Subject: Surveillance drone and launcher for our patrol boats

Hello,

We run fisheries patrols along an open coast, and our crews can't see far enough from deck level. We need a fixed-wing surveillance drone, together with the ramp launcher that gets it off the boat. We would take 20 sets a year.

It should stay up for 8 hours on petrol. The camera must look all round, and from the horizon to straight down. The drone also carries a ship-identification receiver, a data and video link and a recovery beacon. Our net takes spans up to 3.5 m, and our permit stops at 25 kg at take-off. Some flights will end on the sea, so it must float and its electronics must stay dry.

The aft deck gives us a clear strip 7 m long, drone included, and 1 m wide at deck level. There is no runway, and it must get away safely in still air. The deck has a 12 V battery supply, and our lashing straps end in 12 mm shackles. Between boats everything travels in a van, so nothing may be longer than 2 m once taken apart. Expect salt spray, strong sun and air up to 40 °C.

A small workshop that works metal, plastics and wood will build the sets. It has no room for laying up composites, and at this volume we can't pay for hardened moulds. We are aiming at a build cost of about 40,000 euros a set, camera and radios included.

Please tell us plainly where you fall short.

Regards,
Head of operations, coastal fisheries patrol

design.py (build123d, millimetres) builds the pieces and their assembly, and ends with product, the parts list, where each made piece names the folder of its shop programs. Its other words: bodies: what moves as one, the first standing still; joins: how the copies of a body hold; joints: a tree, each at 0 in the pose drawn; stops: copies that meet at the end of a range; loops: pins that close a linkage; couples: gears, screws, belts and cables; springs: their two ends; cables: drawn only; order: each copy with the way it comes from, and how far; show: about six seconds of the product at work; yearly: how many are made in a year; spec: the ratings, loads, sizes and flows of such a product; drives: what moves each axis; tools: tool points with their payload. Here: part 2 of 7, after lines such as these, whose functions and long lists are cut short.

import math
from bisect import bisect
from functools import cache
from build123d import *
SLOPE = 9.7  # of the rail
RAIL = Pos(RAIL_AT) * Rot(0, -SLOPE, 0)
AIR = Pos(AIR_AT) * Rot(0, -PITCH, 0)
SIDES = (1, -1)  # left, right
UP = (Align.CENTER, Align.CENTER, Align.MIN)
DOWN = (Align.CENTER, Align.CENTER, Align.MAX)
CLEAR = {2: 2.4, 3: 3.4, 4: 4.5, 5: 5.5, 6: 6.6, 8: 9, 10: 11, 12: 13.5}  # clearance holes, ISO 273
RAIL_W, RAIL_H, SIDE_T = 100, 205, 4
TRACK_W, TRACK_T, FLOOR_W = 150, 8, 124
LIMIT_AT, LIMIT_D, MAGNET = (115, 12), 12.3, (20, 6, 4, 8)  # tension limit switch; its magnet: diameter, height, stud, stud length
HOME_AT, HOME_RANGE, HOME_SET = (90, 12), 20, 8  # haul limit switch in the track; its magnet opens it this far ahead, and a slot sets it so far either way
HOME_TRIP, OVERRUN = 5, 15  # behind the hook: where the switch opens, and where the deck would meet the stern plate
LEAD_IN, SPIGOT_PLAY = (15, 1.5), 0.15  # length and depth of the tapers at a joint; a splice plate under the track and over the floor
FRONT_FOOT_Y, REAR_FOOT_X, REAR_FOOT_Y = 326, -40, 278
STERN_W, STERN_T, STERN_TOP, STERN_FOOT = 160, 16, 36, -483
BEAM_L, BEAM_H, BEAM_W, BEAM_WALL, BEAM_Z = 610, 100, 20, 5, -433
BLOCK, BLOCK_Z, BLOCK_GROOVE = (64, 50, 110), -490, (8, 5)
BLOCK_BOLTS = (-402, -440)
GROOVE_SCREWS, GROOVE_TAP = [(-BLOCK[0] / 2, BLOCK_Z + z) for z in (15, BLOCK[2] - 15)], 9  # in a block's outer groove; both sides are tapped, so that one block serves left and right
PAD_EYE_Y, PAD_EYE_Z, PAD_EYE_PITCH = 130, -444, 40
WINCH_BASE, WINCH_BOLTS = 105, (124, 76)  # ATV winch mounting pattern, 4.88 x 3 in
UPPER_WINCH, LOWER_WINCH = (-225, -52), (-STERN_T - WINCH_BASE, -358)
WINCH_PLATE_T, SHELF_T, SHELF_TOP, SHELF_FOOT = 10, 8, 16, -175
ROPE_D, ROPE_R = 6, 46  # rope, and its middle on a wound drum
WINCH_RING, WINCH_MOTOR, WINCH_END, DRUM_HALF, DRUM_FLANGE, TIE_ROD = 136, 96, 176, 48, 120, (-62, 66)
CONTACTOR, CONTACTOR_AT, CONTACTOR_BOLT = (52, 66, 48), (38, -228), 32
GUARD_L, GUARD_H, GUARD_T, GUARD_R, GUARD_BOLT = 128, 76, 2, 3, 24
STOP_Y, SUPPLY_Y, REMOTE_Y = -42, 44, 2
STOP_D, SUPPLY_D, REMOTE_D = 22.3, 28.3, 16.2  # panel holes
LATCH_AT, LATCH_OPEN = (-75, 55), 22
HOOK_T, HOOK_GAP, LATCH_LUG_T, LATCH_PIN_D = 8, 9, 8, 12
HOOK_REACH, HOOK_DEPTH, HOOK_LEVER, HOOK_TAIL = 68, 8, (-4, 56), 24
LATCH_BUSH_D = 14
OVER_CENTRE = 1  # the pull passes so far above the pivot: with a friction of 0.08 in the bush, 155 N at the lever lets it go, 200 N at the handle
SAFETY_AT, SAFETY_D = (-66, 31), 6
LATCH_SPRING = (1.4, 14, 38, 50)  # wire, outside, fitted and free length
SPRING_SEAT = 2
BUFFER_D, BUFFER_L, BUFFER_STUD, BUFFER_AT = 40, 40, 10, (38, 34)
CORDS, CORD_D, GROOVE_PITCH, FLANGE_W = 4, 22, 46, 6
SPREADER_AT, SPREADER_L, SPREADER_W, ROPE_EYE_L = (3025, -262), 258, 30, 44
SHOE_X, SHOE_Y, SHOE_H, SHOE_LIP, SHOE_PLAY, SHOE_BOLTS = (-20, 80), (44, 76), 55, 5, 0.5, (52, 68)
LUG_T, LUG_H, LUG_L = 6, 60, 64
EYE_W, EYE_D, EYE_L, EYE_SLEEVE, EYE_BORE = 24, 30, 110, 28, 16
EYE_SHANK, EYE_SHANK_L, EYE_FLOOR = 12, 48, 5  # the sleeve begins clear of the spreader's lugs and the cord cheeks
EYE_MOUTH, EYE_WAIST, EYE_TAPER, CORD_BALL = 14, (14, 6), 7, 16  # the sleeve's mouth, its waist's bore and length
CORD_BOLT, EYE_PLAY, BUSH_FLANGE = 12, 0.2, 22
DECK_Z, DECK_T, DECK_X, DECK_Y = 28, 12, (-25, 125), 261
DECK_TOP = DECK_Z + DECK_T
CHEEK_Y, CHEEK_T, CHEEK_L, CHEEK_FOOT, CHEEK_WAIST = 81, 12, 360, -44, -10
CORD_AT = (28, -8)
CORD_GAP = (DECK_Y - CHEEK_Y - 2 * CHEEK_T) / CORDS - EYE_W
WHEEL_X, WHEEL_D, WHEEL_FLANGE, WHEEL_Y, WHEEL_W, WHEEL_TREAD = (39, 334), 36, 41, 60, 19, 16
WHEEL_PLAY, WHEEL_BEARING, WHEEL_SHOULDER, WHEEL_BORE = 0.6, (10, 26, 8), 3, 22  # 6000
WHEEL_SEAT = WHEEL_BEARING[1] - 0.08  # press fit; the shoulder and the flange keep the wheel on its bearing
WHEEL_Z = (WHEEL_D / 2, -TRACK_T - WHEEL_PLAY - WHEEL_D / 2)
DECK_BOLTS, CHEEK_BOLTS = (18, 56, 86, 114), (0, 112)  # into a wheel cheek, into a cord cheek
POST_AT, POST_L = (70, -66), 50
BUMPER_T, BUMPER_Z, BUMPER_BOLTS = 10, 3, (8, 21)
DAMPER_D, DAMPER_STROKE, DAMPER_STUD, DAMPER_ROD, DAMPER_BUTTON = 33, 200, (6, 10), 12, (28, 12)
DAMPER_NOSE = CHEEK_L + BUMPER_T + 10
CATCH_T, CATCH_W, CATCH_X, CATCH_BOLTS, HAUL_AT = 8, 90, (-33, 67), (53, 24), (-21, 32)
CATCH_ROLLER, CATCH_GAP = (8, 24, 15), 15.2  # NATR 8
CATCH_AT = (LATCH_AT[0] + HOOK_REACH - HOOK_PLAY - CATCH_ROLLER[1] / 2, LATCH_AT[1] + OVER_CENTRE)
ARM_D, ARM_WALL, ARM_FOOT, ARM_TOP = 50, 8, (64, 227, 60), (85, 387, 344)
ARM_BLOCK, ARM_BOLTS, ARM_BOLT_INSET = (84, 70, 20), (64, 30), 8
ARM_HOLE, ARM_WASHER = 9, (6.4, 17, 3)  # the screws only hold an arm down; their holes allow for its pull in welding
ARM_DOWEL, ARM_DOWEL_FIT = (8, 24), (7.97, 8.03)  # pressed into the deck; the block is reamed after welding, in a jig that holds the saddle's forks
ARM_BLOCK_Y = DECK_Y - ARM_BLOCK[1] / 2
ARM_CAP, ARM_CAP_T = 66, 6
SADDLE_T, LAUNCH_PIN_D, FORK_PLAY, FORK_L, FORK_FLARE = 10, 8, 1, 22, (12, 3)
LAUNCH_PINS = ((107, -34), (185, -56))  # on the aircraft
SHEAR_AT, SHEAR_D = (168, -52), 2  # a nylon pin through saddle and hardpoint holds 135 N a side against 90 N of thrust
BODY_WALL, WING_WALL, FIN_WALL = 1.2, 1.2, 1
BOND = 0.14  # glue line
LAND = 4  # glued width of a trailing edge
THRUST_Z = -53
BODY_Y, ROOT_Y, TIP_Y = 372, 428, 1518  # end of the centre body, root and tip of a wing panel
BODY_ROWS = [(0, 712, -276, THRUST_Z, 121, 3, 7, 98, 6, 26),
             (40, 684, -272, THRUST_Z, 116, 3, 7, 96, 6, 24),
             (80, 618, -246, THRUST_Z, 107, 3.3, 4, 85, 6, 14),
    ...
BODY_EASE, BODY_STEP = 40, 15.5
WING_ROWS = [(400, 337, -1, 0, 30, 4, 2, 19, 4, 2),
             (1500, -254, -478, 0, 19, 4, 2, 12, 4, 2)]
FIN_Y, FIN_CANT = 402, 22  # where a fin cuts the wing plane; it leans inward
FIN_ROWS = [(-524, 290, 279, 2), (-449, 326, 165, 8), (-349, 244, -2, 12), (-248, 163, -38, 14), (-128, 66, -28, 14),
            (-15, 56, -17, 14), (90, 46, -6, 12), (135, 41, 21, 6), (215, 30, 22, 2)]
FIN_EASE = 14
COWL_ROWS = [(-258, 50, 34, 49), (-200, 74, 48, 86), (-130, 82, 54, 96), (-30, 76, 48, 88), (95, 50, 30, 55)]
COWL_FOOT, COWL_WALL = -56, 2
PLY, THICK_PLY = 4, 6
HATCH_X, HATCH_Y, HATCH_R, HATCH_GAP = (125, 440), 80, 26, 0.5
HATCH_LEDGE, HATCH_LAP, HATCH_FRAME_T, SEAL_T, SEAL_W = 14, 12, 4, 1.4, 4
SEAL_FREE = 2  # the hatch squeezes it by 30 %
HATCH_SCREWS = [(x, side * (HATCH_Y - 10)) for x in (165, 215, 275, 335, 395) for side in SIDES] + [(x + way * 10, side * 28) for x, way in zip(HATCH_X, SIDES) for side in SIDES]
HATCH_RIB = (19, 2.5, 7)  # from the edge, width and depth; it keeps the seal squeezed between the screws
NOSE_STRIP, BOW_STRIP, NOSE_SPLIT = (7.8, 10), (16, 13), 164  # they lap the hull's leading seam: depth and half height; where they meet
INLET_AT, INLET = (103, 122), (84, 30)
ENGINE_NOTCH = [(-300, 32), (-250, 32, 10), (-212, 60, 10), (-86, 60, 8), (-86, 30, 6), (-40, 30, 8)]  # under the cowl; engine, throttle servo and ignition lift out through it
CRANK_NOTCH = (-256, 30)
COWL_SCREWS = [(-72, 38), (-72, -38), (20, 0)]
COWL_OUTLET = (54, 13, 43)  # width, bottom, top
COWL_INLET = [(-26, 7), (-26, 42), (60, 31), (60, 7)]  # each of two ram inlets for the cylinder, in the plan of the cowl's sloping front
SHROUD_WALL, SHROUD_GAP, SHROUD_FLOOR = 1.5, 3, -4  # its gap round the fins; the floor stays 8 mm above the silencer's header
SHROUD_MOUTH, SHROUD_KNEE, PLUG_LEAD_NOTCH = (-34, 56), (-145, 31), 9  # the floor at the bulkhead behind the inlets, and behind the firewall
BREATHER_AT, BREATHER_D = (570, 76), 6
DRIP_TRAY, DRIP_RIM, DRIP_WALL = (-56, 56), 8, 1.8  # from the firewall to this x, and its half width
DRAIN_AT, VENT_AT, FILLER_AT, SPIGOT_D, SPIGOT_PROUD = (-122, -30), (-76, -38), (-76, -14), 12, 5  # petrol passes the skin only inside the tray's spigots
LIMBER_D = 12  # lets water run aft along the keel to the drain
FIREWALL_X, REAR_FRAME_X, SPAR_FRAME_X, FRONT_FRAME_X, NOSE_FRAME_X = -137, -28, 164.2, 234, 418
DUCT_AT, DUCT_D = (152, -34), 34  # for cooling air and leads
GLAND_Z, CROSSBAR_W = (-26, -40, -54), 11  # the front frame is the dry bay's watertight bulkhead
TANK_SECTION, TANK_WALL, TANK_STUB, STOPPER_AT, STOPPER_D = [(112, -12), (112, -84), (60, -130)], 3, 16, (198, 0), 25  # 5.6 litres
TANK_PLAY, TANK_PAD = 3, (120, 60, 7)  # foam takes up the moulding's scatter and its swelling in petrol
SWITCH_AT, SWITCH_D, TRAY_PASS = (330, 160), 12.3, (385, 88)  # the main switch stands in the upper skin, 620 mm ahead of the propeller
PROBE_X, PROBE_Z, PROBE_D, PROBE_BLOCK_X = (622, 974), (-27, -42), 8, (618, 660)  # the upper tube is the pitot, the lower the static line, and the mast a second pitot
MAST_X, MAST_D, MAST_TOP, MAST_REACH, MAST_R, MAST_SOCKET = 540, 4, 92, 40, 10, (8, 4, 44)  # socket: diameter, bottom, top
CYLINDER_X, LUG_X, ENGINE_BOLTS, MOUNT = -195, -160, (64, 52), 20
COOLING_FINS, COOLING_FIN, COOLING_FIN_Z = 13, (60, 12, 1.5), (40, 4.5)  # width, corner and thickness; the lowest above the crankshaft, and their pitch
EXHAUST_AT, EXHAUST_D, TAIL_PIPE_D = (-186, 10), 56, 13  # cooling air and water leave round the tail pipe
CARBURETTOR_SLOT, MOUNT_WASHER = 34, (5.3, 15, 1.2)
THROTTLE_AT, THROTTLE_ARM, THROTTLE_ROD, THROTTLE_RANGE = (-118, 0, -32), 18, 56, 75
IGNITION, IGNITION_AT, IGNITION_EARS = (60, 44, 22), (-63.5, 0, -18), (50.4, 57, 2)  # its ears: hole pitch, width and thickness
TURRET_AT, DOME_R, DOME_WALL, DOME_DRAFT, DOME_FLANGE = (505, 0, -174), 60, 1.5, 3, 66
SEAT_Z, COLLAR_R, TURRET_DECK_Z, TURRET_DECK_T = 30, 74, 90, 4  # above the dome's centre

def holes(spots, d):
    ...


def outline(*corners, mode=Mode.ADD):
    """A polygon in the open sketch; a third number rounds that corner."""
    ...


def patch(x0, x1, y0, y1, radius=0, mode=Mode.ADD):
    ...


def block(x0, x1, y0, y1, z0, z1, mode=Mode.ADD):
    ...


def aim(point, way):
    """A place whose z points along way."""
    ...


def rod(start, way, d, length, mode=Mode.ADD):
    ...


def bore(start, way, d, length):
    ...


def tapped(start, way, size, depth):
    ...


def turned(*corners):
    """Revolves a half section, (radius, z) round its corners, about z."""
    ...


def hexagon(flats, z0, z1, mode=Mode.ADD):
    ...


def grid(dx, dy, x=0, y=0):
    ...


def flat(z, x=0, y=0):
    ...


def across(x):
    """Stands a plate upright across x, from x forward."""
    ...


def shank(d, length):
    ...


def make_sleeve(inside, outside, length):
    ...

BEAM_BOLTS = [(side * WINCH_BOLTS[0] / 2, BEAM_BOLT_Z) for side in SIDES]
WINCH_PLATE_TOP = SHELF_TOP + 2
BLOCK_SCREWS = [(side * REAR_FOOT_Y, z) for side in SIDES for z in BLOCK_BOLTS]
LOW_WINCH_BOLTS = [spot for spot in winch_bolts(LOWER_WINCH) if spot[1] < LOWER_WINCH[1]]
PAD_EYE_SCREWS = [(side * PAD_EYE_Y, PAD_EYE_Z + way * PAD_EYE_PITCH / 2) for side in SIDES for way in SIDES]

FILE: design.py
def make_rear_beam():
    with BuildPart() as beam:
        with BuildSketch(Plane.XZ):
            patch(0, BEAM_W, -BEAM_H / 2, BEAM_H / 2)
            patch(BEAM_WALL, BEAM_W, BEAM_WALL - BEAM_H / 2, BEAM_H / 2 - BEAM_WALL, mode=Mode.SUBTRACT)
        extrude(amount=BEAM_L / 2, both=True)
        for y, z in BEAM_BOLTS + BLOCK_SCREWS + LOW_WINCH_BOLTS + PAD_EYE_SCREWS:
            bore((0, y, z - BEAM_Z), (1, 0, 0), CLEAR[8], BEAM_WALL)
    return beam.part


def make_pad_eye():
    """Takes a strap that leads straight down; its base lies on z = 0, with two tapped holes along y."""
    with BuildPart() as eye:
        with BuildSketch():
            SlotCenterToCenter(PAD_EYE_PITCH, 22, 90)
            holes([(0, way * PAD_EYE_PITCH / 2) for way in SIDES], 8)
        extrude(amount=11)
        with Locations((0, 0, 23)):
            Torus(15, 4, rotation=(90, 0, 0))
    return eye.part


PLUMB = (math.sin(math.radians(SLOPE)), 0, math.cos(math.radians(SLOPE)))  # upright, seen from the rail


def block_section():
    """An extruded bar with a groove in each of its three free faces."""
    (long, wide, _), (groove, deep) = BLOCK, BLOCK_GROOVE
    front, back = (groove - long) / 2, (-groove - long) / 2
    half = [(0, wide / 2), (front, wide / 2), (front, wide / 2 - deep), (back, wide / 2 - deep), (back, wide / 2), (-long, wide / 2), (-long, groove / 2), (deep - long, groove / 2)]
    return half + [(x, -y) for x, y in half[::-1]]


GROOVE_HOLES = [((x, side * (BLOCK[1] / 2 - BLOCK_GROOVE[1]), z - BLOCK_Z), (0, -side, 0)) for side in SIDES for x, z in GROOVE_SCREWS]


def make_foot_block():
    with BuildPart() as foot:
        with BuildSketch(Plane.XY.offset(BLOCK[2])):
            outline(*block_section())
        extrude(amount=-BLOCK[2] - BLOCK[0])
        split(bisect_by=Plane((REAR_FOOT_X, 0, 0), z_dir=PLUMB))
        tapped((REAR_FOOT_X, 0, 0), PLUMB, 12, 36)
        for z in BLOCK_BOLTS:
            tapped((0, 0, z - BLOCK_Z), (-1, 0, 0), 8, 19)
        for mouth, inward in GROOVE_HOLES:
            tapped(mouth, inward, 6, GROOVE_TAP)
    return foot.part


WINCH_CHEEK = 24  # width of a drum support
WINCH_TERMINALS = [(x, WINCH_END - 34, WINCH_MOTOR / 2 + 20) for x in (-13, 13)]


def make_winch_case():
    """Drum supports, tie rods, gear case with its clutch knob, and motor; the drum turns about y, the feet face +x."""
    outer = DRUM_HALF + 2 + WINCH_CHEEK
    with BuildPart() as case:
        for side in SIDES:
            with BuildSketch(Plane.XZ.offset(side * (outer - WINCH_CHEEK / 2))):
                Circle(WINCH_RING / 2)
                outline((0, -58), (WINCH_BASE, -50, 4), (WINCH_BASE, 50, 4), (0, 58))
                for way in SIDES:
                    outline((0, 0), (-20, way * 62), (TIE_ROD[0] - 9, way * (TIE_ROD[1] + 14), 8), (-66, way * 10))
            extrude(amount=WINCH_CHEEK / 2, both=True)
            rod((0, side * outer, 0), (0, side, 0), WINCH_MOTOR, WINCH_END - outer)
            rod((TIE_ROD[0] + 3, -outer - 4, side * TIE_ROD[1]), (0, 1, 0), 11, 2 * outer + 8)
        fillet(case.edges().filter_by(GeomType.CIRCLE).group_by(Axis.Y)[0] + case.edges().filter_by(GeomType.CIRCLE).group_by(Axis.Y)[-1], 6)
        bore((0, -DRUM_HALF - 20, 0), (0, 1, 0), 40.1, 2 * DRUM_HALF + 40)  # drum bushes
        rod((0, -outer, 0), (0, -1, 0), WINCH_RING - 8, 16)  # ring gear
        with Locations(aim((0, -outer - 16, 0), (0, -1, 0))), PolarLocations(WINCH_RING / 2 - 12, 10):
            Cylinder(3.5, 4, align=UP)
        rod((-WINCH_MOTOR / 2 + 4, -outer - 38, -8), (-1, 0, 0), 22, 16)  # clutch knob
        block(-26, 26, WINCH_END - 56, WINCH_END - 12, 30, WINCH_MOTOR / 2 + 10)  # terminal block
        for x, y, z in WINCH_TERMINALS:
            rod((x, y, z), (0, 0, -1), 14, 12)
        for y, z in grid(*WINCH_BOLTS):
            bore((WINCH_BASE, y, z), (-1, 0, 0), 8, 18)
    return case.part


def make_winch_drum():
    """With its wound rope."""
    half = [(0, DRUM_HALF + 20), (20, DRUM_HALF + 20), (20, DRUM_HALF + 1), (DRUM_FLANGE / 2, DRUM_HALF + 1), (DRUM_FLANGE / 2, DRUM_HALF - 4), (ROPE_R - ROPE_D / 2, DRUM_HALF - 4)]
    with BuildPart() as drum:
        turned(*half, *[(r, -z) for r, z in half[::-1]])
    return drum.part


CONTACTOR_STUDS = grid(36, 24)


def make_contactor():
    deep, wide, high = CONTACTOR
    with BuildPart() as contactor:
        with BuildSketch():
            RectangleRounded(wide, 2 * CONTACTOR_BOLT + 14, 5)
            holes([(0, way * CONTACTOR_BOLT) for way in SIDES], CLEAR[6])
        extrude(amount=3)
        with BuildSketch():
            RectangleRounded(wide, high, 6)
        extrude(amount=deep)
        for x, y in CONTACTOR_STUDS:
            rod((x, y, deep), (0, 0, 1), 12, 12)
    return contactor.part


PANEL_HOLES = ((STOP_Y, STOP_D), (SUPPLY_Y, SUPPLY_D), (REMOTE_Y, REMOTE_D))


def make_guard():
    """Its rear face lies on z = 0, and its sides reach up to the stern plate."""
    inner, outer = STERN_W / 2, STERN_W / 2 + GUARD_T
    half = [(inner, GUARD_T, GUARD_R), (inner, GUARD_L), (outer, GUARD_L), (outer, 0, GUARD_R + GUARD_T)]
    with BuildPart() as guard:
        with BuildSketch(Plane.XZ):
            outline(*half, *[(-u, v, *r) for u, v, *r in half[::-1]])
        extrude(amount=GUARD_H / 2, both=True)
        for y, d in PANEL_HOLES:
            bore((y, 0, 0), (0, 0, 1), d, GUARD_T)
        for way in SIDES:
            bore((-outer, way * GUARD_BOLT, GUARD_L - STERN_T / 2), (1, 0, 0), 6, 2 * outer)
    return guard.part


def make_panel_part(hole, head, high, deep):
    """A button or socket in a panel hole: its head stands on z = 0, its body lies below."""
    with BuildPart() as part:
        turned((0, -deep), (hole / 2 - 0.15, -deep), (hole / 2 - 0.15, 0), (hole / 2 + 3.5, 0), (hole / 2 + 3.5, 0.4 * high), (head / 2, 0.45 * high), (head / 2, high, 0.25 * high), (0, high))
    return part.part


def make_panel_nut(hole):
    with BuildPart() as nut:
        hexagon(hole + 5, 0, 4)
        bore((0, 0, 0), (0, 0, 1), hole - 0.3, 4)
    return nut.part


def make_latch_lug():
    x, z = LATCH_AT
    with BuildPart() as lug:
        with BuildSketch():
            outline((x - 15, SHELF_TOP), (x + 24, SHELF_TOP), (x + 16, z + 15, 12), (x - 15, z + 15, 12))
            holes([LATCH_AT], LATCH_PIN_D + 0.05)
            holes([SAFETY_AT], SAFETY_D + 0.1)
        extrude(amount=LATCH_LUG_T)
    return lug.part


def make_latch_hook():
    """About its pivot. Its face is an arc about a point above the pivot, so that the pull holds it shut; the heel stops it shut, the tail open."""
    drop, reach, under = LATCH_AT[1] - SHELF_TOP, HOOK_REACH, OVER_CENTRE + CATCH_ROLLER[1] / 2 + 2
    seat, stop = LATCH_SPRING[2] - SPRING_SEAT - drop, UPPER_WINCH[0] + WINCH_BASE + WINCH_PLATE_T / 2 - LATCH_AT[0]
    tail = [tuple(Vector(x, WINCH_PLATE_TOP - LATCH_AT[1]).rotate(Axis.Z, -LATCH_OPEN))[:2] for x in (stop - 4, stop + 2)]
    with BuildSketch() as throat:
        with Locations((0, OVER_CENTRE)):
            Circle(reach)
        patch(reach - 20, reach + 1, -20, under, mode=Mode.INTERSECT)
    with BuildPart() as hook:
        with BuildSketch() as plan:
            outline((19, -drop), (21, under, 5), (reach - 10, under), (reach - 10, -HOOK_DEPTH), (reach + 8, -HOOK_DEPTH, 3), (reach + 20, 13, 6), (reach + 8, under + 19, 10), (24, under + 19, 8),
                    (HOOK_LEVER[0] + 5, HOOK_LEVER[1] + 9, 7), (HOOK_LEVER[0] - 9, HOOK_LEVER[1] + 9, 7), (-17, 12, 5), (tail[0][0] + 8, 9, 8), *tail, (tail[1][0] + 7, seat, 2),
                    (-HOOK_TAIL - 3, seat), (-HOOK_TAIL - 2, seat - 5), (-HOOK_TAIL + 2, seat - 5), (-HOOK_TAIL + 3, seat), (-14, seat, 1), (-12, -16, 10), (4, -drop))
            add(throat.sketch, mode=Mode.SUBTRACT)
            for z, radius in ((under, 8), (-HOOK_DEPTH, 4)):
                fillet(plan.vertices().sort_by_distance((reach - 1, z, 0))[0], radius)
            holes([(0, 0)], LATCH_BUSH_D)
            holes([(SAFETY_AT[0] - LATCH_AT[0], SAFETY_AT[1] - LATCH_AT[1])], SAFETY_D + 0.5)
            holes([HOOK_LEVER], 6.5)  # release cable
        extrude(amount=HOOK_T)
    return hook.part


LATCH_W = HOOK_GAP + 2 * LATCH_LUG_T
LATCH_GROOVE = (LATCH_W + 0.2, 1.05, 8)  # from the head, width, diameter: DIN 6799 8


def make_latch_pin():
    r, (at, wide, core) = LATCH_PIN_D / 2, LATCH_GROOVE
    with BuildPart() as pin:
        turned((0, 3), (r + 3, 3), (r + 3, 0), (r, 0), (r, -at), (core / 2, -at), (core / 2, -at - wide), (r, -at - wide), (r, -at - 3.5), (r - 0.5, -at - 4), (0, -at - 4))
    return pin.part


def make_e_clip():  # DIN 6799 8
    with BuildPart() as clip:
        with BuildSketch():
            Circle(8)
            holes([(0, 0)], LATCH_GROOVE[2])
            outline((0, 3.3), (3, 3.3), (9, 4.5), (9, -4.5), (3, -3.3), (0, -3.3), mode=Mode.SUBTRACT)
        extrude(amount=1)
    return clip.part


def make_safety_pin():
    with BuildPart() as pin:
        turned((0, -30), (SAFETY_D / 2 - 0.6, -30), (SAFETY_D / 2, -29), (SAFETY_D / 2, 0), (5, 0), (5, 8), (0, 8))
        with Locations((0, 0, 15)):
            Torus(10, 1.2, rotation=(90, 0, 0))
    return pin.part


def make_latch_spring():
    wire, outside, fitted, _ = LATCH_SPRING
    return make_sleeve(outside - 2 * wire, outside, fitted)


# ================================================================ launcher: carriage and spreader
DECK_SCREWS = [(x, side * (CHEEK_Y + CHEEK_T / 2)) for x in DECK_BOLTS for side in SIDES]
CHEEK_SCREWS = [(x, side * (DECK_Y - CHEEK_T / 2)) for x in CHEEK_BOLTS for side in SIDES]
HOME_MAGNET = (HOME_AT[0] + HOME_RANGE + HOME_TRIP, HOME_AT[1])
CATCH_SCREWS = [(CATCH_BOLTS[0], side * CATCH_BOLTS[1]) for side in SIDES]
ARM_BLOCK_TAPS, ARM_BLOCK_DOWELS = grid(*ARM_BOLTS, 0, -ARM_BOLT_INSET), [(way * ARM_BOLTS[0] / 2, -ARM_BOLT_INSET) for way in SIDES]
ARM_SCREWS, ARM_DOWELS = [[(ARM_FOOT[0] + x, side * (ARM_BLOCK_Y + y)) for side in SIDES for x, y in spots] for spots in (ARM_BLOCK_TAPS, ARM_BLOCK_DOWELS)]


def make_deck():
    (rear, front), well = DECK_X, WHEEL_X[0] + WHEEL_FLANGE / 2 + 2
    half = [(OVERRUN, WHEEL_Y - 4, 2), (well, WHEEL_Y - 4, 3), (well, CHEEK_Y, 3), (0, CHEEK_Y, 2),  # room for a wheel
            (rear, STERN_W / 2 + 18, 10), (rear, DECK_Y, 5), (front, DECK_Y, 5)]
    with BuildPart() as deck:
        with BuildSketch():
            outline(*half, *[(x, -y, r) for x, y, r in half[::-1]])
            holes(DECK_SCREWS + CHEEK_SCREWS, CLEAR[6])
            holes(ARM_SCREWS, ARM_HOLE)
            holes(ARM_DOWELS, ARM_DOWEL_FIT[0])
            holes(CATCH_SCREWS, 8)
            holes([POST_AT], 6)
            holes([HOME_MAGNET], MAGNET[2])
        extrude(amount=DECK_T)
        for side in SIDES:
            tapped((front, side * BUFFER_AT[0], BUFFER_AT[1] - DECK_Z), (-1, 0, 0), DAMPER_STUD[0], DAMPER_STUD[1] + 2)
    return deck.part


def make_wheel_cheek():
    with BuildPart() as cheek:
        with BuildSketch():
            outline((0, DECK_Z), (0, CHEEK_FOOT, 16), (DECK_X[1], CHEEK_FOOT, 60), (WHEEL_X[1] - 55, CHEEK_WAIST, 20), (WHEEL_X[1] - 18, CHEEK_FOOT, 20), (CHEEK_L, CHEEK_FOOT, 16), (CHEEK_L, DECK_Z))
            holes([(x, z) for x in WHEEL_X for z in WHEEL_Z], WHEEL_BEARING[0])
            holes([CORD_AT], CORD_BOLT)
        extrude(amount=CHEEK_T)
        for x in DECK_BOLTS:
            tapped((x, DECK_Z, CHEEK_T / 2), (0, -1, 0), 6, 15)
        for z in BUMPER_BOLTS:
            tapped((CHEEK_L, z, CHEEK_T / 2), (-1, 0, 0), 6, 12)
    return cheek.part


def make_cord_cheek():
    x, z = CORD_AT
    with BuildPart() as cheek:
        with BuildSketch():
            outline((-14, DECK_Z), (-14, -6, 8), (x - 4, z - 36, 16), (x + 34, z - 4, 10), (x + 38, 6, 6), (DECK_X[1] - 5, 6, 3), (DECK_X[1] - 5, DECK_Z))
            holes([CORD_AT], CORD_BOLT + 0.2)
        extrude(amount=CHEEK_T)
        for u in CHEEK_BOLTS:
            tapped((u, DECK_Z, CHEEK_T / 2), (0, -1, 0), 6, 15)
    return cheek.part


BUMPER_SCREWS = [(side * (CHEEK_Y + CHEEK_T / 2), z) for side in SIDES for z in BUMPER_BOLTS]


def make_bumper():
    (y, z), edge = BUFFER_AT, CHEEK_Y + CHEEK_T
    top = z + DAMPER_D / 2 + BUMPER_T + 1
    with BuildPart() as bumper:
        with BuildSketch():
            half = [(TRACK_W / 2, BUMPER_Z), (TRACK_W / 2 + 4, BUMPER_Z - 3), (edge + 4, BUMPER_Z - 3, 3), (edge + 4, DECK_Z + 3, 5), (y + 20, top, 16)]
            outline(*half, *[(-u, v, *r) for u, v, *r in half[::-1]])
            holes(BUMPER_SCREWS, CLEAR[6])
            holes([(side * y, z) for side in SIDES], DAMPER_D + 0.5)
        extrude(amount=BUMPER_T)
    return bumper.part


DAMPER_L = DAMPER_NOSE - DECK_X[1]
PISTON_D, PISTON_L, PISTON_TOP = 24, 10, DAMPER_L - 30


def make_damper_body():
    """Its foot stands on z = 0, with a stud below."""
    floor = PISTON_TOP - PISTON_L - DAMPER_STROKE - 5
    with BuildPart() as body:
        turned(*shank(*DAMPER_STUD), (DAMPER_D / 2 - 1, 0), (DAMPER_D / 2, 1), (DAMPER_D / 2, DAMPER_L - 1), (DAMPER_D / 2 - 1, DAMPER_L), (DAMPER_ROD / 2 + 0.03, DAMPER_L),
               (DAMPER_ROD / 2 + 0.03, PISTON_TOP), (PISTON_D / 2 + 0.03, PISTON_TOP), (PISTON_D / 2 + 0.03, floor), (0, floor))
    return body.part


def make_damper_rod():
    """Drawn out, as its own spring holds it."""
    (button, thick), out = DAMPER_BUTTON, DAMPER_L + DAMPER_STROKE
    with BuildPart() as plunger:
        turned((0, PISTON_TOP - PISTON_L), (PISTON_D / 2, PISTON_TOP - PISTON_L), (PISTON_D / 2, PISTON_TOP), (DAMPER_ROD / 2, PISTON_TOP), (DAMPER_ROD / 2, out), (button / 2, out), (button / 2, out + thick, 3), (0, out + thick))
    return plunger.part


def make_catch_plate():
    (rear, front), half, nose = CATCH_X, CATCH_W / 2, LATCH_AT[0] + HOOK_REACH + OVERRUN + 14
    side = [(nose, CATCH_GAP / 2, 3), (rear, CATCH_GAP / 2, 2), (rear, half, 8), (5, half, 20), (front, CATCH_BOLTS[1] + 10, 8)]
    with BuildPart() as catch:
        with BuildSketch():
            outline(*side, *[(x, -y, r) for x, y, r in side[::-1]])
            holes(CATCH_SCREWS, CLEAR[8])
            holes([HAUL_AT], 10)
        extrude(amount=CATCH_T)
    return catch.part


def make_catch_lug():
    (x, z), foot = CATCH_AT, DECK_TOP + CATCH_T
    with BuildPart() as lug:
        with BuildSketch():
            outline((x - 13, foot), (x + 44, foot), (x + 4, z + 12, 12), (x - 13, z + 12, 10))
            holes([CATCH_AT], CATCH_ROLLER[0] + 0.1)
        extrude(amount=CATCH_T)
    return lug.part


def make_carriage_wheel():
    seat = WHEEL_SEAT / 2
    with BuildPart() as wheel:
        turned((WHEEL_BORE / 2, 0), (WHEEL_D / 2 - 0.5, 0), (WHEEL_D / 2, 0.5), (WHEEL_D / 2, WHEEL_TREAD), (WHEEL_FLANGE / 2, WHEEL_TREAD + 0.5), (WHEEL_FLANGE / 2, WHEEL_W),
               (seat + 0.5, WHEEL_W), (seat, WHEEL_W - 0.5), (seat, WHEEL_SHOULDER), (WHEEL_BORE / 2, WHEEL_SHOULDER))
    return wheel.part


WHEEL_RING_Y = [WHEEL_Y + WHEEL_SHOULDER + k * WHEEL_BEARING[2] for k in (0, 1)]
WHEEL_SPACER_Y = WHEEL_RING_Y[-1] + WHEEL_BEARING[2]


def make_wheel_spacer():
    return make_sleeve(10.5, 15, CHEEK_Y - WHEEL_SPACER_Y)


def make_cord_bush():
    """The cord bolt clamps the bushes, and each eye swivels on one as the carriage passes the rollers."""
    flange, bore_r = CORD_GAP - 2 * EYE_PLAY, CORD_BOLT / 2 + 0.25
    with BuildPart() as bush:
        turned((bore_r, 0), (BUSH_FLANGE / 2, 0), (BUSH_FLANGE / 2, flange), (EYE_BORE / 2, flange), (EYE_BORE / 2, CORD_GAP + EYE_W), (bore_r, CORD_GAP + EYE_W))
    return bush.part


def make_cord_eye():
    """A terminal swaged onto the end of an elastic cord, which leaves along x. A ball in the cord's bore lies behind the waist and can't pass it, however thin the cord is drawn."""
    (waist, long), r, mouth, floor = EYE_WAIST, CORD_D / 2 + 0.1, EYE_L - EYE_MOUTH, EYE_SHANK_L + EYE_FLOOR
    inside = [(EYE_L, r), (mouth, r), (mouth - EYE_TAPER, waist / 2), (mouth - EYE_TAPER - long, waist / 2), (mouth - 2 * EYE_TAPER - long, r)]
    with BuildPart() as eye:
        Cylinder(EYE_D / 2, EYE_W, align=UP)
        rod((0, 0, EYE_W / 2), (1, 0, 0), EYE_SHANK, EYE_SHANK_L)
        with BuildSketch(Plane.XY.offset(EYE_W / 2)):
            outline(*inside, (floor, r), (floor, 0), (EYE_SHANK_L, 0), (EYE_SHANK_L, EYE_SLEEVE / 2, 2), *[(x, y + EYE_SLEEVE / 2 - r) for x, y in inside[::-1]])
        revolve(axis=Axis((0, 0, EYE_W / 2), (1, 0, 0)))
        bore((0, 0, 0), (0, 0, 1), EYE_BORE + 0.3, EYE_W)
    return eye.part


def make_arm_block():
    with BuildPart() as foot:
        with BuildSketch():
            RectangleRounded(*ARM_BLOCK[:2], 6)
            holes(ARM_BLOCK_TAPS, 6)
            holes(ARM_BLOCK_DOWELS, ARM_DOWEL_FIT[1])
        extrude(amount=ARM_BLOCK[2])
    return foot.part


ARM_RUN = Vector(ARM_TOP) - Vector(ARM_FOOT)
ARM_LEAN = ARM_RUN.get_angle(Vector(0, 0, 1))


def make_arm_tube():
    with BuildPart() as tube:
        with BuildSketch(Plane.XY.offset(-ARM_D)):
            Circle(ARM_D / 2)
            holes([(0, 0)], ARM_D - 2 * ARM_WALL)
        extrude(amount=ARM_RUN.length + 2 * ARM_D)
        split(bisect_by=Plane(Rot(0, -ARM_LEAN, 0)))
        split(bisect_by=Plane(Pos(0, 0, ARM_RUN.length) * Rot(0, -ARM_LEAN, 0)), keep=Keep.BOTTOM)
    return tube.part


def arm_place(side):
    return Pos(ARM_FOOT[0], side * ARM_FOOT[1], ARM_FOOT[2]) * Rot(0, 0, math.degrees(math.atan2(side * ARM_RUN.Y, ARM_RUN.X))) * Rot(0, ARM_LEAN, 0)


def make_arm_cap():
    with BuildPart() as cap:
        with BuildSketch():
            Circle(ARM_CAP / 2)
            holes([(0, 9), (0, -9)], 6)  # vents
        extrude(amount=ARM_CAP_T)
    return cap.part

def make_saddle():
    """Two forks with flared mouths, open ahead; the rear one stands higher, so that its pin passes over the front one."""
    (x0, z0), (x1, z1), shear = [(p.X, p.Z) for p in [(RAIL.inverse() * AIR * Pos(x, 0, z)).position for x, z in (*LAUNCH_PINS, SHEAR_AT)]]
    base, rear, half = ARM_TOP[2] + ARM_CAP_T, ARM_TOP[0] - ARM_CAP / 2 + 4, (LAUNCH_PIN_D + FORK_PLAY) / 2
    (long, flare), seat = FORK_FLARE, FORK_PLAY / 2 - 0.07  # a pin lies at the foot and the end of its slot
    with BuildPart() as saddle:
        with BuildSketch():
            outline((rear, base), (x1 + FORK_L, base, 2), (x1 + FORK_L, z1 + 12, 1.5), (x0 + FORK_L, z1 + 12, 2), (x0 + FORK_L, z0 + 12, 1.5), (x0 - 14, z0 + 12, 8), (rear, base + 16, 8))
            for x, z in ((x0, z0), (x1, z1)):
                with Locations((x + seat, z + seat)):
                    flank = [(-half, half, LAUNCH_PIN_D / 2), (FORK_L - long, half), (FORK_L, half + flare)]
                    outline(*flank, *[(u, -v, *r) for u, v, *r in flank[::-1]], mode=Mode.SUBTRACT)
            holes([shear], SHEAR_D + 1)
        extrude(amount=SADDLE_T)
    return saddle.part


def make_shear_pin():
    with BuildPart() as pin:
        turned(*shank(SHEAR_D, 20), (3, 0), (3, 1.5), (0, 1.5))
    return pin.part


def make_spreader_bar():
    with BuildPart() as bar:
        Box(SPREADER_W, SPREADER_L, SPREADER_W)
        for side in SIDES:
            tapped((0, side * SPREADER_L / 2, 0), (0, -side, 0), EYE_BORE, 38)
            bore((-SPREADER_W / 2, side * 25, 0), (1, 0, 0), 12, SPREADER_W)
            for y in SHOE_BOLTS:
                bore((0, side * y, -SPREADER_W / 2), (0, 0, 1), CLEAR[6], SPREADER_W)
        tapped((-SPREADER_W / 2, 0, 0), (1, 0, 0), 10, 19)
        tapped((0, LIMIT_AT[1], SPREADER_W / 2), (0, 0, -1), MAGNET[2], MAGNET[3] + 2)
    return bar.part


SHOE_FOOT = SPREADER_AT[1] + SPREADER_W / 2
SHOE_GROOVE = (-RAIL_H - SHOE_PLAY - SHOE_FOOT, SIDE_T - RAIL_H + SHOE_PLAY - SHOE_FOOT)


def shoe_flank(z, way):
    """One flank of a shoe's groove, flared at both ends."""
    (rear, front), (long, deep) = SHOE_X, LEAD_IN
    return [(rear, z + way * deep), (rear + long, z), (front - long, z), (front, z + way * deep)]


def make_slider_shoe(side):
    """Rides on the edge of the rail's floor, so that the spreader can't flail when the cords go slack."""
    (inner, outer), (low, high), lip = SHOE_Y, SHOE_GROOVE, FLOOR_W / 2 - SHOE_LIP
    with BuildPart() as shoe:
        block(*SHOE_X, side * inner, side * outer, 0, SHOE_H)
        for top, y in (([(x, SHOE_H) for x in SHOE_X], lip), (shoe_flank(high, 1), FLOOR_W / 2 + SHOE_PLAY)):  # the step, then the groove
            with BuildSketch(Plane.XZ.offset(-side * inner)):
                outline(*shoe_flank(low, -1), *top[::-1])
            extrude(amount=side * (inner - y), mode=Mode.SUBTRACT)
        for y in SHOE_BOLTS:
            tapped((0, side * y, 0), (0, 0, 1), 6, 18)
    return shoe.part


def make_spreader_lug():
    with BuildPart() as lug:
        with BuildSketch():
            outline((-22, -LUG_H / 2, 20), (LUG_L - 22, -LUG_H / 2, 8), (LUG_L - 22, LUG_H / 2, 8), (-22, LUG_H / 2, 20))
            holes([(0, 0)], EYE_BORE + 0.5)
        extrude(amount=LUG_T)
    return lug.part


def make_eye_bolt():  # lifting eye M10
    with BuildPart() as bolt:
        turned(*shank(10, 16), (12, 0), (11, 8), (0, 8))
        with Locations((0, 0, ROPE_EYE_L / 2)):
            Torus(ROPE_EYE_L / 2 - 5, 5, rotation=(0, 90, 0))
    return bolt.part


# ================================================================ aircraft: lofting
def eased(rows, at, ease):
    """The values at a station, on straight lines between the rows whose corners are rounded over ease."""
    k = min(max(bisect([row[0] for row in rows], at), 1), len(rows) - 1)
    slopes = [[(q - p) / (b[0] - a[0]) for p, q in zip(a[1:], b[1:])] for a, b in zip(rows, rows[1:])]
    values = [v + s * (at - rows[k - 1][0]) for v, s in zip(rows[k - 1][1:], slopes[k - 1])]
    for row, before, after in zip(rows[1:], slopes, slopes[1:]):
        near = max(1 - abs(at - row[0]) / ease, 0)
        values = [v + (a - b) * ease * near**3 / 6 for v, b, a in zip(values, before, after)]
    return values


def stations(first, last, step):
    count = max(round(abs(last - first) / step), 1)
    return [first + (last - first) * k / count for k in range(count + 1)]


@cache
def body_line(y):
    return eased([(-row[0], *row[1:]) for row in BODY_ROWS[:0:-1]] + BODY_ROWS, y, BODY_EASE)


def wing_line(y):
    return eased(WING_ROWS, y, 1)


@cache
def fin_line(y):
    """A fin lies in its own frame: x up the fin, y aft, z through it."""
    top, bottom, depth = eased(FIN_ROWS, -y, FIN_EASE)
    return top, bottom, 0, depth, 4, 2.5, depth, 4, 2.5


def height(line, side, x, y):
    """The inside of a skin over a point of the plan; side is 1 above the parting and -1 below."""
    nose, tail, parting, *halves = line(y)
    depth, blunt, full = halves[:3] if side > 0 else halves[3:]
    part = min(max((nose - x) / (nose - tail), 0), 1)
    return parting + side * (BOND / 2 + depth * math.sqrt(1 - (1 - part) ** blunt) * (1 - part**full))


def profile(line, side, y, lift=0.0, count=24):
    """Points from nose to tail at one station, lifted off the inside of the skin square to it."""

    def spot(u, at):
        nose, tail = line(at)[:2]
        x = nose + (tail - nose) * (1 - math.cos(0.86 * math.pi * u)) / (1 - math.cos(0.86 * math.pi))
        return Vector(x, at, height(line, side, x, at))

    def outside(u):
        normal = (spot(min(u + 1e-3, 1), y) - spot(max(u - 1e-3, 0), y)).cross(spot(u, y + 1) - spot(u, y - 1)).normalized() * -side
        flat = Vector(normal.X, 0, normal.Z)
        return spot(u, y) + flat * (lift / flat.length**2)

    base, first = spot(0, y).Z, 0
    for k in range(2, 14) if lift > 0 else ():  # the trimmed lip at the nose is as high as the skin is thick
        first += 0.5**k * (side * (outside(first + 0.5**k).Z - base) < lift)
    points = [outside(u) for u in stations(first, 1, (1 - first) / count)]
    points[0] = Vector(points[0].X, y, base + side * max(lift, 0))
    if lift > 0:  # the skin turns into the trailing edge's land
        rise = abs(points[-1].Z - base) or lift
        points[-1] = Vector(spot(1, y).X - (spot(1, y).X - points[-1].X) * lift / (lift + rise), y, base + side * lift)
    return points


def curve(points):
    return Edge.make_spline(points, parameters=list(range(len(points))))


def straights(*points):
    return [Edge.make_line(a, b) for a, b in zip(points, points[1:])]


def lofted(sections, span):
    """One loft for each run of evenly spaced stations."""
    ends = [0, *[k for k in range(1, len(span) - 1) if abs(span[k + 1] - 2 * span[k] + span[k - 1]) > 0.01], len(span) - 1]
    runs = [Solid.make_loft(sections[first : last + 1]) for first, last in zip(ends, ends[1:])]
    if len(runs) == 1:
        return runs[0]
    joints = [span[k] for k in ends[1:-1]]
    return Solid(Shell([face for run in runs for face in run.faces() if not any(all(abs(corner.Y - y) < 0.01 for corner in face.vertices()) for y in joints)]))


@cache
def skin(line, side, wall, span):
    """One formed skin of even wall, with a land along its trailing edge."""
    sections = []
    for y in span:
        inner, outer = profile(line, side, y), profile(line, side, y, wall)
        edge = inner[-1] - Vector(LAND, 0, 0)
        sections.append(Wire([curve(inner), *straights(inner[-1], edge, edge + Vector(0, 0, side * wall), outer[-1]), curve(outer[::-1]), *straights(outer[0], outer[0] - Vector(0, 0, side * wall), inner[0])]))
    return lofted(sections, span)


@cache
def envelope(line, lift, span):
    """All that lies between the upper and the lower skin, out to lift beyond their inside."""
    sections = []
    for y in span:
        upper, lower = profile(line, 1, y, lift), profile(line, -1, y, lift)
        tail = line(y)[1] - LAND - max(lift, 0) * 0.7
        if lift > 0:
            back = straights(upper[-1], Vector(tail, y, upper[-1].Z), Vector(tail, y, lower[-1].Z), lower[-1])
        else:
            upper, lower = upper[:-1], lower[:-1]
            back = straights(upper[-1], lower[-1])
        sections.append(Wire([curve(upper), *back, curve(lower[::-1]), *straights(lower[0], upper[0])]))
    return lofted(sections, span)


BODY_SPAN = tuple(stations(-BODY_Y, BODY_Y, BODY_STEP))
WING_SPAN = (ROOT_Y, TIP_Y)
FIN_BREAKS = sorted([-FIN_ROWS[0][0], -FIN_ROWS[-1][0], *[way * FIN_EASE - row[0] for row in FIN_ROWS[1:-1] for way in SIDES]])
FIN_SPAN = (*[y for k, (a, b) in enumerate(zip(FIN_BREAKS, FIN_BREAKS[1:])) for y in stations(a, b, 7 if k % 2 else 10)[:-1]], FIN_BREAKS[-1])


def root_line(y):
    return eased([(BODY_Y, *body_line(BODY_Y)), (ROOT_Y, *wing_line(ROOT_Y))], y, 1)


def fin_place(side):
    """The left fin's +z is its inner face, the right fin's +z its outer face."""
    lean = math.radians(FIN_CANT)
    return Plane((0, side * FIN_Y, 0), (0, -side * math.sin(lean), math.cos(lean)), (0, -math.cos(lean), -side * math.sin(lean))).location


def normal(line, side, x, y):
    rise_x, rise_y = [height(line, side, x + i / 2, y + j / 2) - height(line, side, x - i / 2, y - j / 2) for i, j in ((1, 0), (0, 1))]
    return Vector(-rise_x, -rise_y, 1).normalized() * side


def lifted(line, side, x, y, lift):
    return height(line, side, x, y) + lift / normal(line, side, x, y).Z


def on_skin(line, side, x, y, lift):
    """A place on a skin, whose z points outward."""
    out = normal(line, side, x, y)
    return aim(Vector(x, y, height(line, side, x, y)) + out * lift, out)


def slab(line, side, xs, ys, low, high):
    """A rectangle of the plan that follows a skin, between two lifts."""
    sections = []
    for y in stations(*ys, 14):
        a, b = [[Vector(x, y, lifted(line, side, x, y, lift)) for x in stations(*xs, 14)] for lift in (low, high)]
        sections.append(Wire([curve(a), *straights(a[-1], b[-1]), curve(b[::-1]), *straights(b[0], a[0])]))
    return Solid.make_loft(sections)


def through(plan, mode=Mode.SUBTRACT):
    """Cuts or trims the open piece by a sketch in the plan."""
    extrude(plan, 300, both=True, mode=mode)


def web(line, start, end, thick, step=12):
    """Fills the open sketch with the outline of an upright plate between the skins, from start to end in the plan."""
    start, run = Vector(start), Vector(end) - Vector(start)
    ahead = run.normalized()
    faces = [Vector(-ahead.Y, ahead.X) * (way * thick / 2) for way in SIDES]
    top, bottom = [[Vector(s, side * min(side * lifted(line, side, p.X, p.Y, -BOND) for p in [start + ahead * s + face for face in faces])) for s in stations(0, run.length, step)] for side in SIDES]
    add(Face(Wire([curve(bottom), *straights(bottom[-1], top[-1]), curve(top[::-1]), *straights(top[0], bottom[0])])))


def upright(start, end, thick, side=1):
    """Where such a plate stands; side -1 puts it in the right wing."""
    ahead = Vector(end[0] - start[0], side * (end[1] - start[1]), 0)
    return Plane((start[0], side * start[1], 0), ahead, ahead.cross(Vector(0, 0, 1))).location * Pos(0, 0, -thick / 2)


def right_hand(make):
    with BuildPart() as piece:
        add(mirror(make(), Plane.XZ, Mode.PRIVATE))
    return piece.part


# ================================================================ aircraft: centre body
def hatch_plan(grow):
    with BuildSketch(mode=Mode.PRIVATE) as plan:
        patch(HATCH_X[0] - grow, HATCH_X[1] + grow, -HATCH_Y - grow, HATCH_Y + grow, HATCH_R + grow)
    return plan.sketch


def upper_openings():
    with BuildSketch(mode=Mode.PRIVATE) as plan:
        add(hatch_plan(0))
        outline(*ENGINE_NOTCH, *[(x, -y, *r) for x, y, *r in ENGINE_NOTCH[::-1]])
        with Locations(*[(INLET_AT[0], side * INLET_AT[1]) for side in SIDES]):
            Ellipse(INLET[0] / 2, INLET[1] / 2)
    return plan.sketch


def lower_openings():
    with BuildSketch(mode=Mode.PRIVATE) as plan:
        patch(ENGINE_NOTCH[0][0], CRANK_NOTCH[0], -CRANK_NOTCH[1], CRANK_NOTCH[1], 8)
        with Locations(TURRET_AT[:2]):
            Circle(COLLAR_R + BOND)
        with Locations(EXHAUST_AT):
            Circle(EXHAUST_D / 2)
    return plan.sketch


def upper_shell_holes():
    """Each as (place on the outside, diameter, depth)."""
    return [*[(on_skin(body_line, 1, x, y, BODY_WALL + 1), 5.2, 4) for x, y in COWL_SCREWS],
            *[(on_skin(body_line, 1, BREATHER_AT[0], side * BREATHER_AT[1], BODY_WALL + 1), BREATHER_D + 0.1, 4) for side in SIDES],
            (on_skin(body_line, 1, *SWITCH_AT, BODY_WALL + 1), SWITCH_D, 4),
            (Pos(MAST_X, 0, height(body_line, 1, MAST_X, 0) + 4), MAST_SOCKET[0] + 0.1, 8),
            *[(aim((BODY_ROWS[0][1], 0, z), (1, 0, 0)), PROBE_D + 0.3, 50) for z in PROBE_Z]]


def drilled(spots):
    for place, d, depth in spots:
        with Locations(place):
            Cylinder(d / 2, depth, align=DOWN, mode=Mode.SUBTRACT)


def make_upper_shell():
    with BuildPart() as shell:
        add(skin(body_line, 1, BODY_WALL, BODY_SPAN))
        through(upper_openings())
        drilled(upper_shell_holes())
    return shell.part


def spigot(at):
    """The mouth of one of the drip tray's spigots."""
    return aim((*at, height(body_line, -1, *at) - BODY_WALL - SPIGOT_PROUD), (0, 0, -1))


def lower_shell_holes():
    return [(spigot(at) * flat(1.5 - SPIGOT_PROUD), SPIGOT_D + 0.5, 5) for at in (DRAIN_AT, VENT_AT, FILLER_AT)]


def make_lower_shell():
    with BuildPart() as shell:
        add(skin(body_line, -1, BODY_WALL, BODY_SPAN))
        through(lower_openings())
        drilled(lower_shell_holes())
    return shell.part


def make_drip_tray():
    """Of fuel-proof nylon, under the carburettor. It is open ahead, so that it drains the tank bay too."""
    rear, (front, half) = FIREWALL_X + THICK_PLY / 2 + BOND, DRIP_TRAY
    with BuildPart() as tray:
        add(slab(body_line, -1, (rear, front), (-half, half), -BOND - DRIP_RIM, -BOND))
        add(slab(body_line, -1, (rear + DRIP_WALL, front + 5), (DRIP_WALL - half, half - DRIP_WALL), -2 * DRIP_RIM, -BOND - DRIP_WALL), mode=Mode.SUBTRACT)
        for at, d in ((DRAIN_AT, 8), (VENT_AT, BREATHER_D + 0.1), (FILLER_AT, BREATHER_D + 0.1)):
            with Locations(spigot(at)):
                Cylinder(SPIGOT_D / 2, SPIGOT_PROUD + BODY_WALL + 0.8, align=DOWN)
                Cylinder(d / 2, 2 * DRIP_RIM, align=DOWN, mode=Mode.SUBTRACT)
    return tray.part


def nose_strip(first, last, deep, high):
    """Fills the open piece with the inside of the leading edge, between two stations."""
    with BuildPart(mode=Mode.PRIVATE) as band:
        for y in stations(first, last, 8):
            nose, _, parting, *_ = body_line(y)
            with BuildSketch(Plane.XZ.offset(-y)):
                patch(nose - deep, nose + 3, parting - high, parting + high)
        loft()
    add(band.part)
    add(envelope(body_line, -BOND, BODY_SPAN), mode=Mode.INTERSECT)


def make_bow_strip():
    with BuildPart() as strip:
        nose_strip(BOND - NOSE_SPLIT, NOSE_SPLIT - BOND, *BOW_STRIP)
        block(*PROBE_X, -PROBE_D / 2 - 0.5, PROBE_D / 2 + 0.5, PROBE_Z[1] - PROBE_D / 2 - 0.5, 0, Mode.SUBTRACT)
    return strip.part


@cache
def make_nose_strip():
    """Its outer end closes the hull ahead of the body rib."""
    with BuildPart() as strip:
        nose_strip(NOSE_SPLIT, BODY_Y - 0.2, *NOSE_STRIP)
        block(0, BODY_RIB[1][0] + BOND, BODY_Y - THICK_PLY - BOND, BODY_Y, -30, 30, Mode.SUBTRACT)
    return strip.part


def over_hatch(low, high):
    reach = HATCH_LAP + 3
    return slab(body_line, 1, (HATCH_X[0] - reach, HATCH_X[1] + reach), (-HATCH_Y - reach, HATCH_Y + reach), low, high)


def hatch_holes():
    return [(on_skin(body_line, 1, x, y, BODY_WALL + 1), CLEAR[3], 4) for x, y in HATCH_SCREWS]


def make_hatch():
    inset, wide, deep = HATCH_RIB
    with BuildPart() as hatch:
        add(over_hatch(0, BODY_WALL))
        through(hatch_plan(-HATCH_GAP), Mode.INTERSECT)
        with BuildPart():  # a rib round each bay
            add(over_hatch(-deep, BODY_WALL / 2))
            through(hatch_bays(-inset, CROSSBAR_W + 2) - hatch_bays(-inset - wide, CROSSBAR_W + 2 + 2 * wide), Mode.INTERSECT)
        drilled(hatch_holes())
    return hatch.part


def hatch_bays(grow, bar):
    """The hatch's plan, parted over the bulkhead by a bar of this width."""
    return hatch_plan(grow) - Pos(FRONT_FRAME_X, 0) * Face.make_rect(bar, 4 * HATCH_Y)


def make_hatch_frame():
    with BuildPart() as frame:
        add(over_hatch(-BOND - HATCH_FRAME_T, -BOND))
        through(hatch_plan(HATCH_LAP) - hatch_bays(-HATCH_LEDGE, CROSSBAR_W), Mode.INTERSECT)
        with BuildPart(mode=Mode.SUBTRACT):  # groove for the seal
            add(over_hatch(-SEAL_T, 3))
            through(hatch_plan(-0.5) - hatch_bays(-1.5 - SEAL_W, SEAL_W + 1), Mode.INTERSECT)
        for x, y in HATCH_SCREWS:
            with Locations(on_skin(body_line, 1, x, y, -2)):
                Cylinder(4.5, 8, align=DOWN)
        drilled([(on_skin(body_line, 1, x, y, 1), 4, 9.5) for x, y in HATCH_SCREWS])
    return frame.part


def make_hatch_seal():
    with BuildPart() as seal:
        add(over_hatch(-SEAL_T, SEAL_FREE - SEAL_T))
        through(hatch_plan(-1) - hatch_bays(-1 - SEAL_W, SEAL_W), Mode.INTERSECT)
    return seal.part


def make_insert(d=3, length=4):  # brass heat-set insert
    with BuildPart() as insert:
        turned((d / 2, 0), (d / 2 + 0.5, 0), (d / 2 + 0.5, -length), (d / 2, -length))
    return insert.part


RIVET_FLANGE = 0.8


def make_rivet_nut():
    with BuildPart() as nut:
        turned((1.5, RIVET_FLANGE), (4, RIVET_FLANGE), (4, 0), (2.5, 0), (2.5, -9), (1.5, -9))
    return nut.part


def make_breather(high=2):
    with BuildPart() as plug:
        turned((0, high), (5, high, 1.2), (5, 0), (BREATHER_D / 2, 0), (BREATHER_D / 2, -7), (0, -7))
    return plug.part


def cowl_body(wall):
    with BuildPart(mode=Mode.PRIVATE) as body:
        for x in stations(COWL_ROWS[0][0] + wall, COWL_ROWS[-1][0] - 4 * wall, 20):
            foot, top, high = eased(COWL_ROWS, x, 35)
            with BuildSketch(Plane.YZ.offset(x)):
                outline((wall - foot, COWL_FOOT - wall), (foot - wall, COWL_FOOT - wall), (top - wall, high - 1.15 * wall, 14 - wall), (wall - top, high - 1.15 * wall, 14 - wall))
        loft()
    return body.part


SKIN_PROUD = BODY_WALL + 0.15  # where a flange rests on the skin
COWL_SEAT = SKIN_PROUD + RIVET_FLANGE


def cylinder_plan(grow):
    """The outline of the engine's cooling fins."""
    wide, corner, _ = COOLING_FIN
    with BuildSketch(mode=Mode.PRIVATE) as plan:
        with Locations((CYLINDER_X, 0)):
            RectangleRounded(wide + 2 * grow, wide + 2 * grow, corner + grow)
    return plan.sketch


def shroud_side(grow):
    """The air's way, seen from the side: down behind the firewall, under a roof on the cylinder's head, and up to the outlet."""
    (x0, z0), (x1, z1), (_, low, high), tail = SHROUD_MOUTH, SHROUD_KNEE, COWL_OUTLET, COWL_ROWS[0][0]
    rear, step, roof = CYLINDER_X - COOLING_FIN[0] / 2 - 2 * SHROUD_GAP, CYLINDER_X - 2 * SHROUD_GAP, THRUST_Z + CYLINDER_TOP + SHROUD_GAP
    with BuildSketch(Plane.XZ, mode=Mode.PRIVATE) as way:
        outline((x0 + 5, z0), (x0, z0), (x1, z1, 10), (x1, SHROUD_FLOOR, 4), (rear, SHROUD_FLOOR), (tail, low - 2), (tail, high + 1), (rear, roof), (step, roof), (step, 120), (x0 + 5, 120))
        if grow:
            offset(amount=grow, kind=Kind.INTERSECTION)
    return way.sketch


def cowl_shroud(hull):
    """It comes down over the cylinder with the cowl."""
    x, half = SHROUD_MOUTH[0], COOLING_FIN[0] / 2 + SHROUD_GAP
    with BuildPart(mode=Mode.PRIVATE) as shroud:
        block(x - SHROUD_WALL, x, -100, 100, 0, 120)  # the bulkhead
        add(hull, mode=Mode.SUBTRACT)
        extrude(shroud_side(SHROUD_WALL), half + SHROUD_WALL, both=True)
        split(bisect_by=Plane.YZ.offset(x), keep=Keep.BOTTOM)
        extrude(shroud_side(0), half, both=True, mode=Mode.SUBTRACT)
        with BuildSketch(Plane.XY.offset(SHROUD_FLOOR)):
            add(cylinder_plan(SHROUD_GAP))
            patch(CYLINDER_X, CYLINDER_X + half + PLUG_LEAD_NOTCH, -PLUG_LEAD_NOTCH / 2, PLUG_LEAD_NOTCH / 2, 4)
        extrude(amount=-SHROUD_WALL, mode=Mode.SUBTRACT)
        add(cowl_body(COWL_WALL / 2), mode=Mode.INTERSECT)
    return shroud.part


def make_cowl():
    wide, low, high = COWL_OUTLET
    hull = envelope(body_line, BODY_WALL + BOND, tuple(stations(-6 * BODY_STEP, 6 * BODY_STEP, BODY_STEP)))
    with BuildPart() as cowl:
        add(cowl_body(0))
        with BuildPart(mode=Mode.SUBTRACT):
            add(cowl_body(COWL_WALL))
            for x, y in COWL_SCREWS:  # screw wells
                with Locations(on_skin(body_line, 1, x, y, COWL_SEAT)):
                    Cylinder(5.2, 80, align=UP, mode=Mode.SUBTRACT)
        add(hull, mode=Mode.SUBTRACT)
        split(bisect_by=Plane.XY.offset(THRUST_Z + 8))
        add(cowl_shroud(hull))
        with BuildSketch(Plane.YZ.offset(COWL_ROWS[0][0] - 1)):
            patch(-wide / 2, wide / 2, low, high, 4)
            with Locations((0, THRUST_Z)):
                Circle(26)
        extrude(amount=COWL_WALL + 2, mode=Mode.SUBTRACT)
        with BuildSketch(mode=Mode.PRIVATE) as inlets:
            for side in SIDES:
                outline(*[(x, side * y, 5) for x, y in COWL_INLET])
        through(inlets.sketch)
        drilled([(on_skin(body_line, 1, x, y, COWL_SEAT + 2 + depth), d, depth + more) for x, y in COWL_SCREWS for d, depth, more in ((7, 80, 0), (CLEAR[3], 1, 3))])
    return cowl.part


def frame_web(x, half, thick=PLY):
    """A frame's outline, drawn with y to the right."""
    with Locations((-half, 0)):
        web(body_line, (x, -half), (x, half), thick)


def frame_place(x, thick=PLY):
    return across(x - thick / 2)


def under_hatch(top):
    patch(-HATCH_Y - HATCH_LAP - 4, HATCH_Y + HATCH_LAP + 4, top, 150, 8, Mode.SUBTRACT)


def tank_plan(inset, mode=Mode.ADD):
    with BuildSketch(mode=Mode.PRIVATE) as plan:
        outline(*[(y, z, 30) for y, z in TANK_SECTION], *[(-y, z, 30) for y, z in TANK_SECTION[::-1]])
        if inset:
            offset(amount=-inset)
    add(plan.sketch, mode=mode)


DUCTS = [(side * DUCT_AT[0], DUCT_AT[1]) for side in SIDES]
GLANDS = [(side * DUCT_AT[0], z) for side in SIDES for z in GLAND_Z]
MOUNTS = grid(*ENGINE_BOLTS, 0, THRUST_Z)
BRACKET_SCREWS = [(y - THROTTLE_ROD, THROTTLE_AT[2] - 38) for y in (-18, 2)]
IGNITION_SCREWS = [(0, side * IGNITION_EARS[0] / 2) for side in SIDES]


def make_firewall():
    with BuildPart() as wall:
        with BuildSketch():
            frame_web(FIREWALL_X, 168, THICK_PLY)
            with Locations((0, THRUST_Z + 50)):
                SlotCenterToCenter(100, CARBURETTOR_SLOT, 90, mode=Mode.SUBTRACT)
            holes(MOUNTS, CLEAR[5])
            holes(BRACKET_SCREWS, CLEAR[3])
            holes([(y, -8) for y in (-56, 56)] + [(y, -112) for y in (-46, 0, 46)], 24)
        extrude(amount=THICK_PLY)
    return wall.part


def make_rear_frame():
    with BuildPart() as frame:
        with BuildSketch():
            frame_web(REAR_FRAME_X, 275)
            tank_plan(TANK_STUB - TANK_PLAY, Mode.SUBTRACT)
            holes([(0, height(body_line, -1, REAR_FRAME_X, 0))], LIMBER_D)
            holes(DUCTS, DUCT_D)
            with Locations((0, 12)):
                SlotOverall(120, 30, mode=Mode.SUBTRACT)
        extrude(amount=PLY)
    return frame.part
